**Hand-over note: log lifting tongs**

I visited a dealer in forestry and smallholder equipment. His customers move single logs with a small loader, a winch or a quad, and one person does the whole job. They want log lifting tongs that go on the end of a chain, lift a log at its balance point and drag it by one end. He would take 4,000 a year.

**What he needs**
- Logs from 150 to 350 mm in diameter, up to 300 kg.
- Chains snatch, so nothing may stay bent after a pull of one and a half times that load.
- One person in work gloves sets the tongs on a log lying on the ground and takes them off again once the chain is slack. No tools and no second person.
- Wherever the hand takes hold, it needs room for four gloved fingers: 95 x 20 mm.
- No more than 2.5 kg, because they are carried between logs all day.
- The top must accept the connector of a 3/8 in chain. That needs a clear opening 18 mm wide and 25 mm high.
- Left outdoors in rain and mud, and used down to -20 °C.
- Parts that wear at the joints must be replaceable with ordinary hand tools and parts from any hardware counter.

**Price**
The dealer pays 30 euros, so our factory cost has to stay under 18 euros. That is tight for lifting gear.

**Who makes it**
A medium-sized metalworking firm with sawing, turning, milling, welding, press work, thermal cutting, bending, surface finishing and assembly. It has regular suppliers for castings, forgings, heat treatment, galvanizing, springs, chain, fasteners and lifting tackle.

---

## What the log does to the tongs

A 300 kg log weighs 2,940 N. I rate the tongs at 340 kg, W = 3,340 N, to keep some slack. Three cases matter:

- **Large log.** The tongs are nearly flat and their internal forces are highest. The worst case is a rigid load held at the open stop.
- **Small log.** The sideways squeeze is weak, so the log must be carried from beneath.
- **Snatch.** Nothing may yield at 1.5 times the load.

## Letting the weight do the gripping

Two jaws cross on a centre bolt. Two links join their tails to a shackle, and a pull on the shackle draws the tails together. With the chain slack, the user spreads the jaws by hand. There is no spring or latch, because the jaws' own weight closes them.

| Choice | Alternative | Why it loses |
|---|---|---|
| Rigid links | Two chain legs | Chain has no edge to stop against, so the jaws can swing past level, where a pull no longer closes them |
| Flat plates in two layers | Jaws cranked into one plane | Removes the sideways offset, but needs forging or bending of a hard plate; the cost aim rules it out |
| One link a side | A link on both faces of each tail | Two more links add 0.27 kg: 2.52 kg before longer bolts |
| 63 mm hole centres | 45 mm | Opens to 381 mm instead of 410, with 12% less squeeze at a 300 mm gap |

Links and tails have equal centres and form a rhombus. The links are 28 mm wide and the tails 26 mm. A link meets the jaw in its own layer when their centre lines are 27 mm apart. This happens with the straps 12.7° and 77.3° from vertical, so the linkage stops before it reaches dead centre.

## Reaching round both sizes of log

The tip lies 228.5 mm down the arm and 82.5 mm inward, 243 mm from the centre bolt. At the open stop the tips are 410 mm apart.

The inward force at each tip is W(B + 2C)/(2A), where B is half the tip gap, C half the span of the side bolts and A the drop from centre bolt to tip.

| Tip gap | Inward force at each tip |
|---|---|
| 206 mm | 0.44 W |
| 300 mm | 0.67 W |
| 410 mm | 1.25 W |

Each tip also lifts 0.5 W. On small logs the squeeze is less than that, so each jaw ends in an inward hook. On a 150 mm log the tips can sit about 50 mm below the middle. Empty, they pass each other in their two layers. The four teeth above each hook, about 2.3 mm deep, grip only thinner poles. A round 150 mm log clears them, so the tips alone must keep it from rolling.

## Why the plate has to be hard

At the open stop each link pulls W/(2 cos 77.3°) = 7.6 kN. The plates' mid-planes are 9.3 mm apart, so every joint also bends sideways.

- **Jaw beside the centre hole:** 256 MPa in-plane bending + 64 direct + 222 from the offset = 542 MPa.
- **Link eye:** 61 MPa direct + 214 from the offset = 275 MPa, or 413 at 1.5 times the load.
- **Last tooth root:** about 620 MPa, an estimate to be proved by test.

| Plate | Result |
|---|---|
| S355 | Yields at 355 MPa: the jaw fails at the rated load and the link at 1.5 times |
| C45, quenched after cutting | Strong enough, but adds a heat treatment and the risk of quench cracks |
| Wear plate, 450 HB | Yields at about 1,200 MPa and arrives hard, about 47 HRC at the tips |

I choose the wear plate. At 8 mm the tongs weigh 2.25 kg; at 10 mm they would weigh 2.7 kg and miss the limit.

## Pivots from stock bolts

The centre bolt carries 11.6 kN at the open stop. Its moment is 11.6 kN x 9.3/2 mm = 54 N·m, which gives 318 MPa in the 12 mm shank and 575 MPa if it reaches the thread root. Class 8.8 yields at 640 MPa and leaves a margin of 1.1. Class 10.9 yields at 940 and leaves 1.6.

The stock M12 x 50 bolt has 20 mm ahead of its full thread, which reaches through both plates; the thread's run-out lies in the rear hole. Uncut, it would stand 17 mm out of the nut and snag, so it is supplied cut to 37 mm. An uncut one still serves as a spare. One shim keeps the coated plates apart; a second keeps the nut off the coat and on full thread.

The shackle is a stock 0.5 t screw-pin type. Its ears are 20 mm apart and straddle both links.

## Making 4,000 sets

| Piece | Per set | Material | Process | What it asks of the shape |
|---|---|---|---|---|
| Jaw | 2 | Wear plate 450 HB, 8 mm | Laser-cut, powder coated | Through cuts only; rounded inside corners; one outline, turned over for the second |
| Link | 2 | Same plate | Laser-cut from the jaws' spare areas, tumbled, powder coated | Same thickness as the jaw |
| Bolt | 3 | Steel, class 10.9, zinc plated | Bought, cut to length | Full thread starts behind both plates |
| Lock nut | 3 | Steel, class 10, zinc plated | Bought | Bolt passes right through the nylon ring |
| Washer, shim | 3 + 6 | Steel, zinc plated | Bought | Stock sizes |
| Shackle and pin | 1 + 1 | Tempered steel, zinc plated | Bought | Room for two coated links |

Forged jaws would need dies, a quench and drilling. Laser cutting makes outline, hand slot and holes in one step, which serves the cost aim. The powder cures at 190 °C, below the 250 °C at which this plate starts to lose hardness.

Holes are cut at 12.5 mm. A coat of about 0.08 mm a face leaves 0.34 mm of play on the bolt.

## Building from the centre bolt out

1. Coat the plates and clear the holes.
2. Put the centre bolt and its washer through the front jaw. Add a shim, the rear jaw, a shim and a nut.
3. Bolt the left link behind the front jaw's tail.
4. Put a washer, the right link and a shim on the third bolt, pass it through the rear jaw's tail, and add a shim and a nut.
5. Run the nuts down until about 0.3 mm of end play remains. A clamped joint would not swing.
6. Set the shackle over both links and screw its pin in from the rear.
7. Check the movement and proof-load.

## Check against the brief

| Target | Verdict |
|---|---|
| 300 kg, no bend at 1.5 times | To be tested. Lowest bolt margin is 1.6 at 340 kg; the shackle pin sees an estimated 230 MPa and its yield must be confirmed |
| Drag a log by one end | Not shown: the sums above are for an upright lift. The jaws' sideways bending and the tips' hold under a pull along the log must be worked out, then tested, before release |
| Open over a 350 mm log | Met by the model: 410 mm; to be checked again with the deeper jaws and the nearer open stop, which both reduce it |
| Hold 150 to 350 mm logs | Not met for the largest logs; the rest to be tested. Above about 290 mm the log's top meets the jaws first; on a 350 mm log the tips bite about 40 mm above the middle, where they can ride up and drop it. The jaws must be deepened until the tips reach below the middle, even on an oval or knotty log; their shape has to be worked out, and it adds weight |
| One person, on and off by hand | To be tested; there is nothing to latch or release |
| Finger room 95 x 20 mm | Met by the model: the slots are straight, 108 x 22.5 mm, and once coated still pass a 95 x 20 mm block with 0.4 mm to spare in length; a slot cut 0.2 mm small each way would use that up, so the drawing must allow no undersize. Slots of 106 x 22.5 mm curved along the jaw would leave that block only 17 mm of height |
| 2.5 kg | Met by the model at 2.25 kg; open until the deeper jaws and the stronger parts are worked out |
| Chain opening 18 x 25 mm | Met by the model: 28 mm high at 18 mm width, above the links; to be checked again if the new pivots need larger link ends |
| Rain and mud | To be tested; plates are coated and bought parts zinc plated |
| -20 °C | To be tested; order plate certified for 27 J at that temperature |
| Replaceable wear parts | Missed in part: spanners are enough, and the bolts and shackle pin are stock and softer than the plates, so they wear first; but class 10.9 bolts and shim rings may need a fastener dealer. The pivots must be resized for class 8.8 bolts, with plain washers for shims; at 2.5 mm or more instead of 1, these add at least 16% to the bending from the offset and take 1.5 mm or more of the links' 2.7 mm side room in the shackle |
| Cost under 18 euros | Not costed; plate, cutting, coating, hardware and assembly have to be priced for 4,000 a year first. Flat laser-cut parts, no heat treatment, links from spare plate and stock hardware serve it |

The factor of three on yield that is usual for lifting gear holds in plates and bolts only up to a tip gap of about 310 mm, by estimate. The open stop must come in as far as a 350 mm log allows, and jaws and bolts must be strengthened until the factor holds there; the sizes have to be worked out within the 0.25 kg left, deeper jaws included. The model that follows has neither this nor the changes named in the table, and it can't be released before all of them are in.

Trade-offs I accept:

- The holes have no bushes. As the coat wears out of them, play can pass 0.5 mm.
- The nuts are set by feel, and the links float on the shackle pin.
- A soft batch of plate would leave the tips at 45 HRC or just under.

design.py (build123d, millimetres) builds the pieces and their assembly, and ends with product, the parts list, where each made piece names the folder of its shop programs. Its other words: bodies: what moves as one, the first standing still; joints: a tree, each at 0 in the pose drawn; holds_by: the pair that keeps a setting, or hand, or load; stops: copies that meet at the end of a range; loops: pins that close a linkage; order: each copy with the way it comes from, and how far; show: about six seconds of the product at work; stands: false if it is held, hung or bolted down; mounted: what a wall, door or bench holds; carries: the load of its use; yearly: how many are made in a year; spec: the ratings, loads, sizes and flows of such a product.

FILE: design.py
"""Plate-jaw log lifting tongs: 410 mm (16 in) between the tips wide open, 340 kg working load."""
from math import asin, atan2, cos, degrees, hypot, radians, sin

from build123d import *


# Links and jaw tails: four straps of equal centres that form a rhombus
MATERIAL = "wear steel 450 HB"  # cut as sold: hard at the tips, tough at the necks (540 MPa wide open) and tooth roots (620)
RED = "#d81e22 paint"  # polyester powder coat
PLATE = 8
TAIL_WIDTH, TAIL_END_R = 26, 14
LINK_WIDTH, LINK_END_R = 28, 14.5
CENTRES = 63
PIVOT_HOLE = 12.5  # as cut, for M12 with room for the coat
HOLES = [(-CENTRES, 0), (0, 0)]

# Jaw: the origin is the centre pivot, x runs down the arm, y outward. Corners are (x, y, radius).
BACK = [(97, TAIL_WIDTH / 2, 28), (109, 48, 23), (169.5, 52.5, 255), (237.5, 34.5, 29),
        (239.5, -7.5, 50), (267, -38, 22), (266, -56, 35), (257, -77, 29)]
BELLY = [(30, -TAIL_WIDTH / 2, 40), (76, -19.5, 150), (165, -10, 120)]
TIP = (228.5, -82.5)
TIP_R = 0.5
HOOK_R = 40
THROAT_R = 3
TEETH = 4
TOOTH_PITCH = 7.5
TOOTH_HEIGHT = 2.5
TOOTH_R = 0.6
ROW_START = (209.5, -28)
ROW_ANGLE = -30
ROW_LENGTH = 33
SLOT_AT = (170, 19)
SLOT_ANGLE = -6.5
SLOT_LENGTH, SLOT_WIDTH = 108, 22.5  # straight, so that a 95 x 20 block passes between the round ends

# Pivots: ISO 4014 bolt M12, ISO 7089 washer, DIN 988 shims, DIN 985 nut.
# The bolts are class 10.9: wide open the centre one bends with up to 320 MPa in its shank and 575 in its thread, too much for 4.8 or 8.8.
THREAD = 12
THREAD_PITCH = 1.75
THREAD_CHAMFER = 1
HEX_FLATS = 18
HEX_CORNERS = 21
HEX_CHAMFER = 1.6
BOLT_SHANK = 20  # of the stock M12 x 50: both plates turn on it
BOLT_LENGTH = 37  # its spare thread is cut off, two turns past the nut
HEAD_HEIGHT = 7.5
RECESS_D = 16
RECESS_DEPTH = 1.2
RECESS_SLOPE = 40
WASHER_D, WASHER_BORE, WASHER_T = 24, 13, 2.5
SHIM_D, SHIM_BORE, SHIM_T = 18, 12.1, 1  # one keeps the coated plates apart, one keeps the nut off the coat and on full thread
NUT_HEIGHT = 12
NUT_HEX = 10
NUT_COLLAR_D = 17.5
NUT_CRIMP_R = 1
FACE_PLAY = 0.15  # at each plate face, set by the lock nut; the coat takes up half

# Screw-pin D shackle of the 0.5 t trade size, tempered steel: wide open its M12 pin bends with up to 230 MPa.
# The origin is the middle of the pin, y along it.
BAR = 10
EAR_GAP = 20
LEG_LENGTH = 37
EAR_D = 21
EAR_T = 11
EAR_EDGE_R = 3
EAR_BLEND_R = 2
EAR_HOLE = 12.5  # plain rear ear, on which the pin's collar seats
COLLAR_D = 17
COLLAR_T = 3
COLLAR_R = 2
FAN_T = 4
FAN_NECK = 10
FAN_WIDTH = 20
FAN_SHOULDER = 8
FAN_LENGTH = 13
FAN_EYE_D = 4.5
FAN_EYE_AT = 6.5
FAN_TURN = -20
EAR_FACE = EAR_GAP / 2 + EAR_T

SPREAD = 45
SHUT = degrees(asin((LINK_WIDTH + TAIL_WIDTH) / 2 / CENTRES)) / 2
OPEN = 90 - SHUT
BITE = degrees(atan2(-TIP[1], TIP[0]))  # the tips meet
SWING = 112.5  # on the shackle pin at this spread, until a link meets the bow
CENTRE_Z = 232.6
SIDE_X = CENTRES * sin(radians(SPREAD))
SIDE_Z = CENTRE_Z + CENTRES * cos(radians(SPREAD))
TOP_Z = 2 * SIDE_Z - CENTRE_Z
INNER_Y = SHIM_T / 2 + FACE_PLAY
OUTER_Y = INNER_Y + PLATE
SEAT_Y = OUTER_Y + FACE_PLAY
NUT_Y = SEAT_Y + SHIM_T
PIVOTS = [(0, CENTRE_Z), (-SIDE_X, SIDE_Z), (SIDE_X, SIDE_Z)]
TIP_X = TIP[0] * sin(radians(SPREAD)) + TIP[1] * cos(radians(SPREAD))
TIP_DROP = TIP[0] * cos(radians(SPREAD)) - TIP[1] * sin(radians(SPREAD))
WORKING_LOAD = 3340  # N
GRIP = WORKING_LOAD * (TIP_X + 2 * SIDE_X) / (2 * TIP_DROP)  # N, inward at each tip


def strap(width, end_r):
    """The outline of a link, and of a jaw's tail."""
    with BuildSketch() as outline:
        with Locations((-CENTRES / 2, 0)):
            SlotCenterToCenter(CENTRES, 2 * end_r)
            Rectangle(2 * CENTRES, width, mode=Mode.INTERSECT)
    return outline.sketch


def edge(start, corners, end):
    """Straight runs from start to end, rounded at each corner."""
    return FilletPolyline(start, *[c[:2] for c in corners], end, radius=[c[2] for c in corners])


def on_row(along, height=0):
    """A point of the tooth row."""
    point = Vector(ROW_START) + Vector(along, -height).rotate(Axis.Z, ROW_ANGLE)
    return point.X, point.Y


def make_jaw():
    teeth = [(*on_row(i * TOOTH_PITCH / 2, i % 2 * TOOTH_HEIGHT), TOOTH_R) for i in range(2 * TEETH + 1)]
    throat = on_row(ROW_LENGTH)
    with BuildPart() as jaw:
        with BuildSketch() as outline:
            with BuildLine():
                back = edge((0, TAIL_WIDTH / 2), BACK, TIP)
                belly = edge((0, -TAIL_WIDTH / 2), BELLY + teeth, throat)
                RadiusArc(throat, TIP, HOOK_R)
                Line(back @ 0, belly @ 0)
            make_face()
            fillet(outline.vertices().sort_by_distance(TIP)[0], TIP_R)
            fillet(outline.vertices().sort_by_distance(throat)[0], THROAT_R)
            add(strap(TAIL_WIDTH, TAIL_END_R))
            with Locations(SLOT_AT):
                SlotCenterToCenter(SLOT_LENGTH - SLOT_WIDTH, SLOT_WIDTH, rotation=SLOT_ANGLE, mode=Mode.SUBTRACT)
        extrude(amount=PLATE)
        with Locations(*HOLES):
            Hole(PIVOT_HOLE / 2)
    return jaw.part


def make_link():
    with BuildPart() as link:
        extrude(strap(LINK_WIDTH, LINK_END_R), amount=PLATE)
        with Locations(*HOLES):
            Hole(PIVOT_HOLE / 2)
    return link.part


def hexagon(height):
    """A bolt's or nut's hexagon, its corners turned off at both ends."""
    with BuildPart() as blank:
        Cylinder(HEX_CORNERS / 2, height, align=(Align.CENTER, Align.CENTER, Align.MIN))
        chamfer(blank.edges().filter_by(GeomType.CIRCLE), HEX_CHAMFER)
        with BuildSketch():
            RegularPolygon(HEX_FLATS / 2, 6, major_radius=False)
        extrude(amount=height, mode=Mode.INTERSECT)
    return blank.part


def make_bolt():
    with BuildPart() as bolt:
        add(hexagon(HEAD_HEIGHT))
        with BuildSketch(Plane.XY.offset(HEAD_HEIGHT)):
            Circle(RECESS_D / 2)
        extrude(amount=-RECESS_DEPTH, taper=RECESS_SLOPE, mode=Mode.SUBTRACT)
        with BuildSketch():
            Circle(THREAD / 2)
        extrude(amount=-BOLT_LENGTH)
        chamfer(bolt.edges().sort_by(Axis.Z)[0], THREAD_CHAMFER)
    return bolt.part


def make_nut():
    with BuildPart() as nut:
        add(hexagon(NUT_HEX))
        with BuildSketch():
            Circle(NUT_COLLAR_D / 2)
        extrude(amount=NUT_HEIGHT)
        fillet(nut.edges().sort_by(Axis.Z)[-1], NUT_CRIMP_R)  # crimped over the nylon ring
        Hole(THREAD / 2)
    return nut.part


def ring(d, bore, thickness):
    with BuildPart() as flat:
        with BuildSketch():
            Circle(d / 2)
            Circle(bore / 2, mode=Mode.SUBTRACT)
        extrude(amount=thickness)
    return flat.part


def make_washer():
    return ring(WASHER_D, WASHER_BORE, WASHER_T)


def make_shim():
    return ring(SHIM_D, SHIM_BORE, SHIM_T)


def make_shackle():
    leg = (EAR_GAP + EAR_T) / 2
    with BuildPart() as shackle:
        with BuildLine(Plane.YZ) as bow:
            Line((-leg, 0), (-leg, LEG_LENGTH))
            ThreePointArc((-leg, LEG_LENGTH), (0, LEG_LENGTH + leg), (leg, LEG_LENGTH))
            Line((leg, LEG_LENGTH), (leg, 0))
        with BuildSketch():
            with Locations((0, -leg)):
                Circle(BAR / 2)
        sweep(path=bow.line)
        with BuildSketch():
            with Locations((EAR_D / 4, -leg), (EAR_D / 4, leg)):
                ears = Rectangle(EAR_D / 2, EAR_T)
            fillet(ears.vertices().group_by(Axis.X)[-1], EAR_EDGE_R)
        revolve(axis=Axis.Y)
        fillet(shackle.edges().filter_by(GeomType.BSPLINE).filter_by_position(Axis.Z, 0, EAR_D), EAR_BLEND_R)
        for side, bore in ((-1, THREAD), (1, EAR_HOLE)):
            with Locations((0, side * leg, 0)):
                Cylinder(bore / 2, EAR_T, rotation=(90, 0, 0), mode=Mode.SUBTRACT)
    return shackle.part


def make_shackle_pin():
    with BuildPart() as pin:
        for d, length in ((THREAD, 2 * EAR_FACE), (COLLAR_D, -COLLAR_T)):
            with BuildSketch(Plane.XZ.offset(-EAR_FACE)):
                Circle(d / 2)
            extrude(amount=length)
        chamfer(pin.edges().sort_by(Axis.Y)[0], THREAD_CHAMFER)
        fillet(pin.edges().sort_by(Axis.Y)[-1], COLLAR_R)
        with BuildSketch(Plane.YZ.shift_origin((0, EAR_FACE + COLLAR_T, 0))):
            with BuildLine():
                flanks = Polyline((FAN_SHOULDER, FAN_WIDTH / 2), (0, FAN_NECK / 2), (0, -FAN_NECK / 2), (FAN_SHOULDER, -FAN_WIDTH / 2))
                ThreePointArc(flanks @ 0, (FAN_LENGTH, 0), flanks @ 1)
            make_face()
            with Locations((FAN_EYE_AT, 0)):
                Circle(FAN_EYE_D / 2, mode=Mode.SUBTRACT)
        extrude(amount=FAN_T / 2, both=True)
    return pin.part


def layer(x, z, side):
    """A plate's place about a pivot: it runs down to the right in the front layer (-1), and is turned over for the rear (1)."""
    way = (-side * sin(radians(SPREAD)), 0, -cos(radians(SPREAD)))
    return Location(Plane((x, side * INNER_Y, z), x_dir=way, z_dir=(0, side, 0)))


if __name__ == "__main__":
    jaw, link, bolt, nut, washer, shim = make_jaw(), make_link(), make_bolt(), make_nut(), make_washer(), make_shim()
    assembly = Compound(children=[
        Location((0, 0, TOP_Z)) * make_shackle(),  # Shackle-1
        Location((0, 0, TOP_Z), (0, FAN_TURN, 0)) * make_shackle_pin(),  # Shackle pin-1
        layer(SIDE_X, SIDE_Z, -1) * link,  # Link-1
        layer(-SIDE_X, SIDE_Z, 1) * link,  # Link-2
        layer(0, CENTRE_Z, -1) * jaw,  # Jaw-1
        layer(0, CENTRE_Z, 1) * jaw,  # Jaw-2
        *[Location((x, -SEAT_Y - WASHER_T, z), (90, 0, 0)) * bolt for x, z in PIVOTS],  # Bolt
        *[Location((x, -SEAT_Y, z), (90, 0, 0)) * washer for x, z in PIVOTS],  # Washer
        *[Location((x, y, z), (90, 0, 0)) * shim for y in (SHIM_T / 2, NUT_Y) for x, z in PIVOTS],  # Shim
        *[Location((x, NUT_Y, z), (-90, 0, 30)) * nut for x, z in PIVOTS],  # Lock nut
    ])


def thread(male, start, end):
    return [{"male": male, "d": THREAD, "pitch": THREAD_PITCH, "from": start, "to": end}]


def hardware(n):
    """The bought pieces of a pivot: 1 centre, 2 left, 3 right."""
    return [f"{piece}-{n}" for piece in ("Bolt", "Washer", "Shim", "Lock nut")] + [f"Shim-{n + len(PIVOTS)}"]


def hinge(name, on, moves, x, z):
    return {"name": name, "type": "hinge", "on": on, "moves": moves, "at": [x, 0, z], "axis": [0, 1, 0]}


def put(copy, side):
    """A step of assembly, from the front (-1) or the rear (1)."""
    return {"put": [copy], "from": [0, side, 0], "travel": 50}


def pose(spread, seconds):
    return {"move": {"swing": SPREAD - spread, "open": 2 * (spread - SPREAD)}, "seconds": seconds}


EAR_THREAD = ([0, EAR_T - EAR_FACE, 0], [0, -EAR_FACE, 0])

product = {
    "name": "Log lifting tongs",
    "yearly": 4000,
    "pieces": {
        "Jaw": {"folder": "jaw", "material": MATERIAL, "finish": RED},
        "Link": {"folder": "link", "material": MATERIAL, "finish": RED},
        "Bolt": {"bought": f"hex bolt ISO 4014 M12 x 50, class 10.9, indented head, supplied cut to {BOLT_LENGTH}, zinc plated",
                 "material": "steel, class 10.9", "finish": "zinc steel", "threads": thread(True, [0, 0, -BOLT_SHANK], [0, 0, -BOLT_LENGTH])},
        "Washer": {"bought": "ISO7089 M12", "finish": "zinc steel"},
        "Shim": {"bought": "shim ring 12 x 18 x 1, steel, zinc plated, DIN 988", "material": "steel", "finish": "zinc steel"},
        "Lock nut": {"bought": "nylon-insert lock nut M12, class 10, zinc plated, DIN 985", "material": "steel, class 10", "finish": "zinc steel",
                     "threads": thread(False, [0, 0, 0], [0, 0, NUT_HEIGHT])},
        "Shackle": {"bought": "screw-pin D shackle 10 mm, M12 pin, 20 mm jaw, forged and tempered, working load 0.5 t, zinc plated",
                    "material": "steel", "finish": "zinc steel", "threads": thread(False, *EAR_THREAD)},
        "Shackle pin": {"bought": "screw collar pin M12, tempered, sold with the D shackle, zinc plated",
                        "material": "steel", "finish": "zinc steel", "threads": thread(True, *EAR_THREAD)},
    },
    "bodies": {  # bolts, washers and shims turn freely in both plates; each set is listed with its rear plate
        "shackle": ["Shackle-1", "Shackle pin-1"],
        "right link": ["Link-1"],
        "left link": ["Link-2", *hardware(2)],
        "front jaw": ["Jaw-1"],
        "rear jaw": ["Jaw-2", *hardware(1), *hardware(3)],
    },
    "joints": [
        {**hinge("swing", "shackle", "right link", 0, TOP_Z), "range": [-SWING, SWING], "holds_by": "load"},  # hangs plumb
        hinge("top pivot", "right link", "left link", 0, TOP_Z),  # the left link too turns on the shackle pin
        hinge("right pivot", "right link", "rear jaw", SIDE_X, SIDE_Z),
        {**hinge("open", "rear jaw", "front jaw", 0, CENTRE_Z), "axis": [0, -1, 0],
         "range": [2 * (SHUT - SPREAD), 2 * (OPEN - SPREAD)], "holds_by": "posed"},  # the jaws' weight shuts them
    ],
    "loops": [{"between": ["left link", "front jaw"], "at": [-SIDE_X, 0, SIDE_Z], "axis": [0, 1, 0]}],
    "stops": [
        *[{"joint": "open", "at": 2 * (end - SPREAD), "between": ["Link-1", "Jaw-1"]} for end in (SHUT, OPEN)],  # the rear pair meets at the same time
        {"joint": "swing", "at": -SWING, "between": ["Link-1", "Shackle-1"]},
        {"joint": "swing", "at": SWING, "between": ["Link-2", "Shackle-1"]},
    ],
    "order": [
        {"put": ["Jaw-1"]},
        put("Washer-1", -1), put("Bolt-1", -1), put("Shim-1", 1), put("Jaw-2", 1), put("Shim-4", 1), put("Lock nut-1", 1),
        put("Washer-2", -1), put("Bolt-2", -1), put("Shim-2", 1), put("Link-2", 1), put("Shim-5", 1), put("Lock nut-2", 1),
        {"group": "right link", "steps": [{"put": ["Bolt-3"]}, put("Washer-3", 1), put("Link-1", 1), put("Shim-3", 1)]},
        put("@right link", -1), put("Shim-6", 1), put("Lock nut-3", 1),
        {"put": ["Shackle-1"], "from": [0, 0, 1], "travel": 40}, put("Shackle pin-1", 1),
    ],
    "show": [pose(OPEN - 1, 2), pose(BITE, 2.5), pose(SPREAD, 1.5)],
    "carries": [{"on": ["Jaw-1", "Jaw-2"], "newtons": WORKING_LOAD}],
    "stands": False,
    "mounted": ["Shackle-1"],  # it hangs from a chain or hook, and is free to sway
    "spec": {"loads": [{"on": copy, "newtons": hypot(GRIP, WORKING_LOAD / 2), "way": [side * GRIP, 0, -WORKING_LOAD / 2],
                        "at": [side * TIP_X, -side * (INNER_Y + PLATE / 2), CENTRE_Z - TIP_DROP]} for copy, side in (("Jaw-1", 1), ("Jaw-2", -1))]},
}
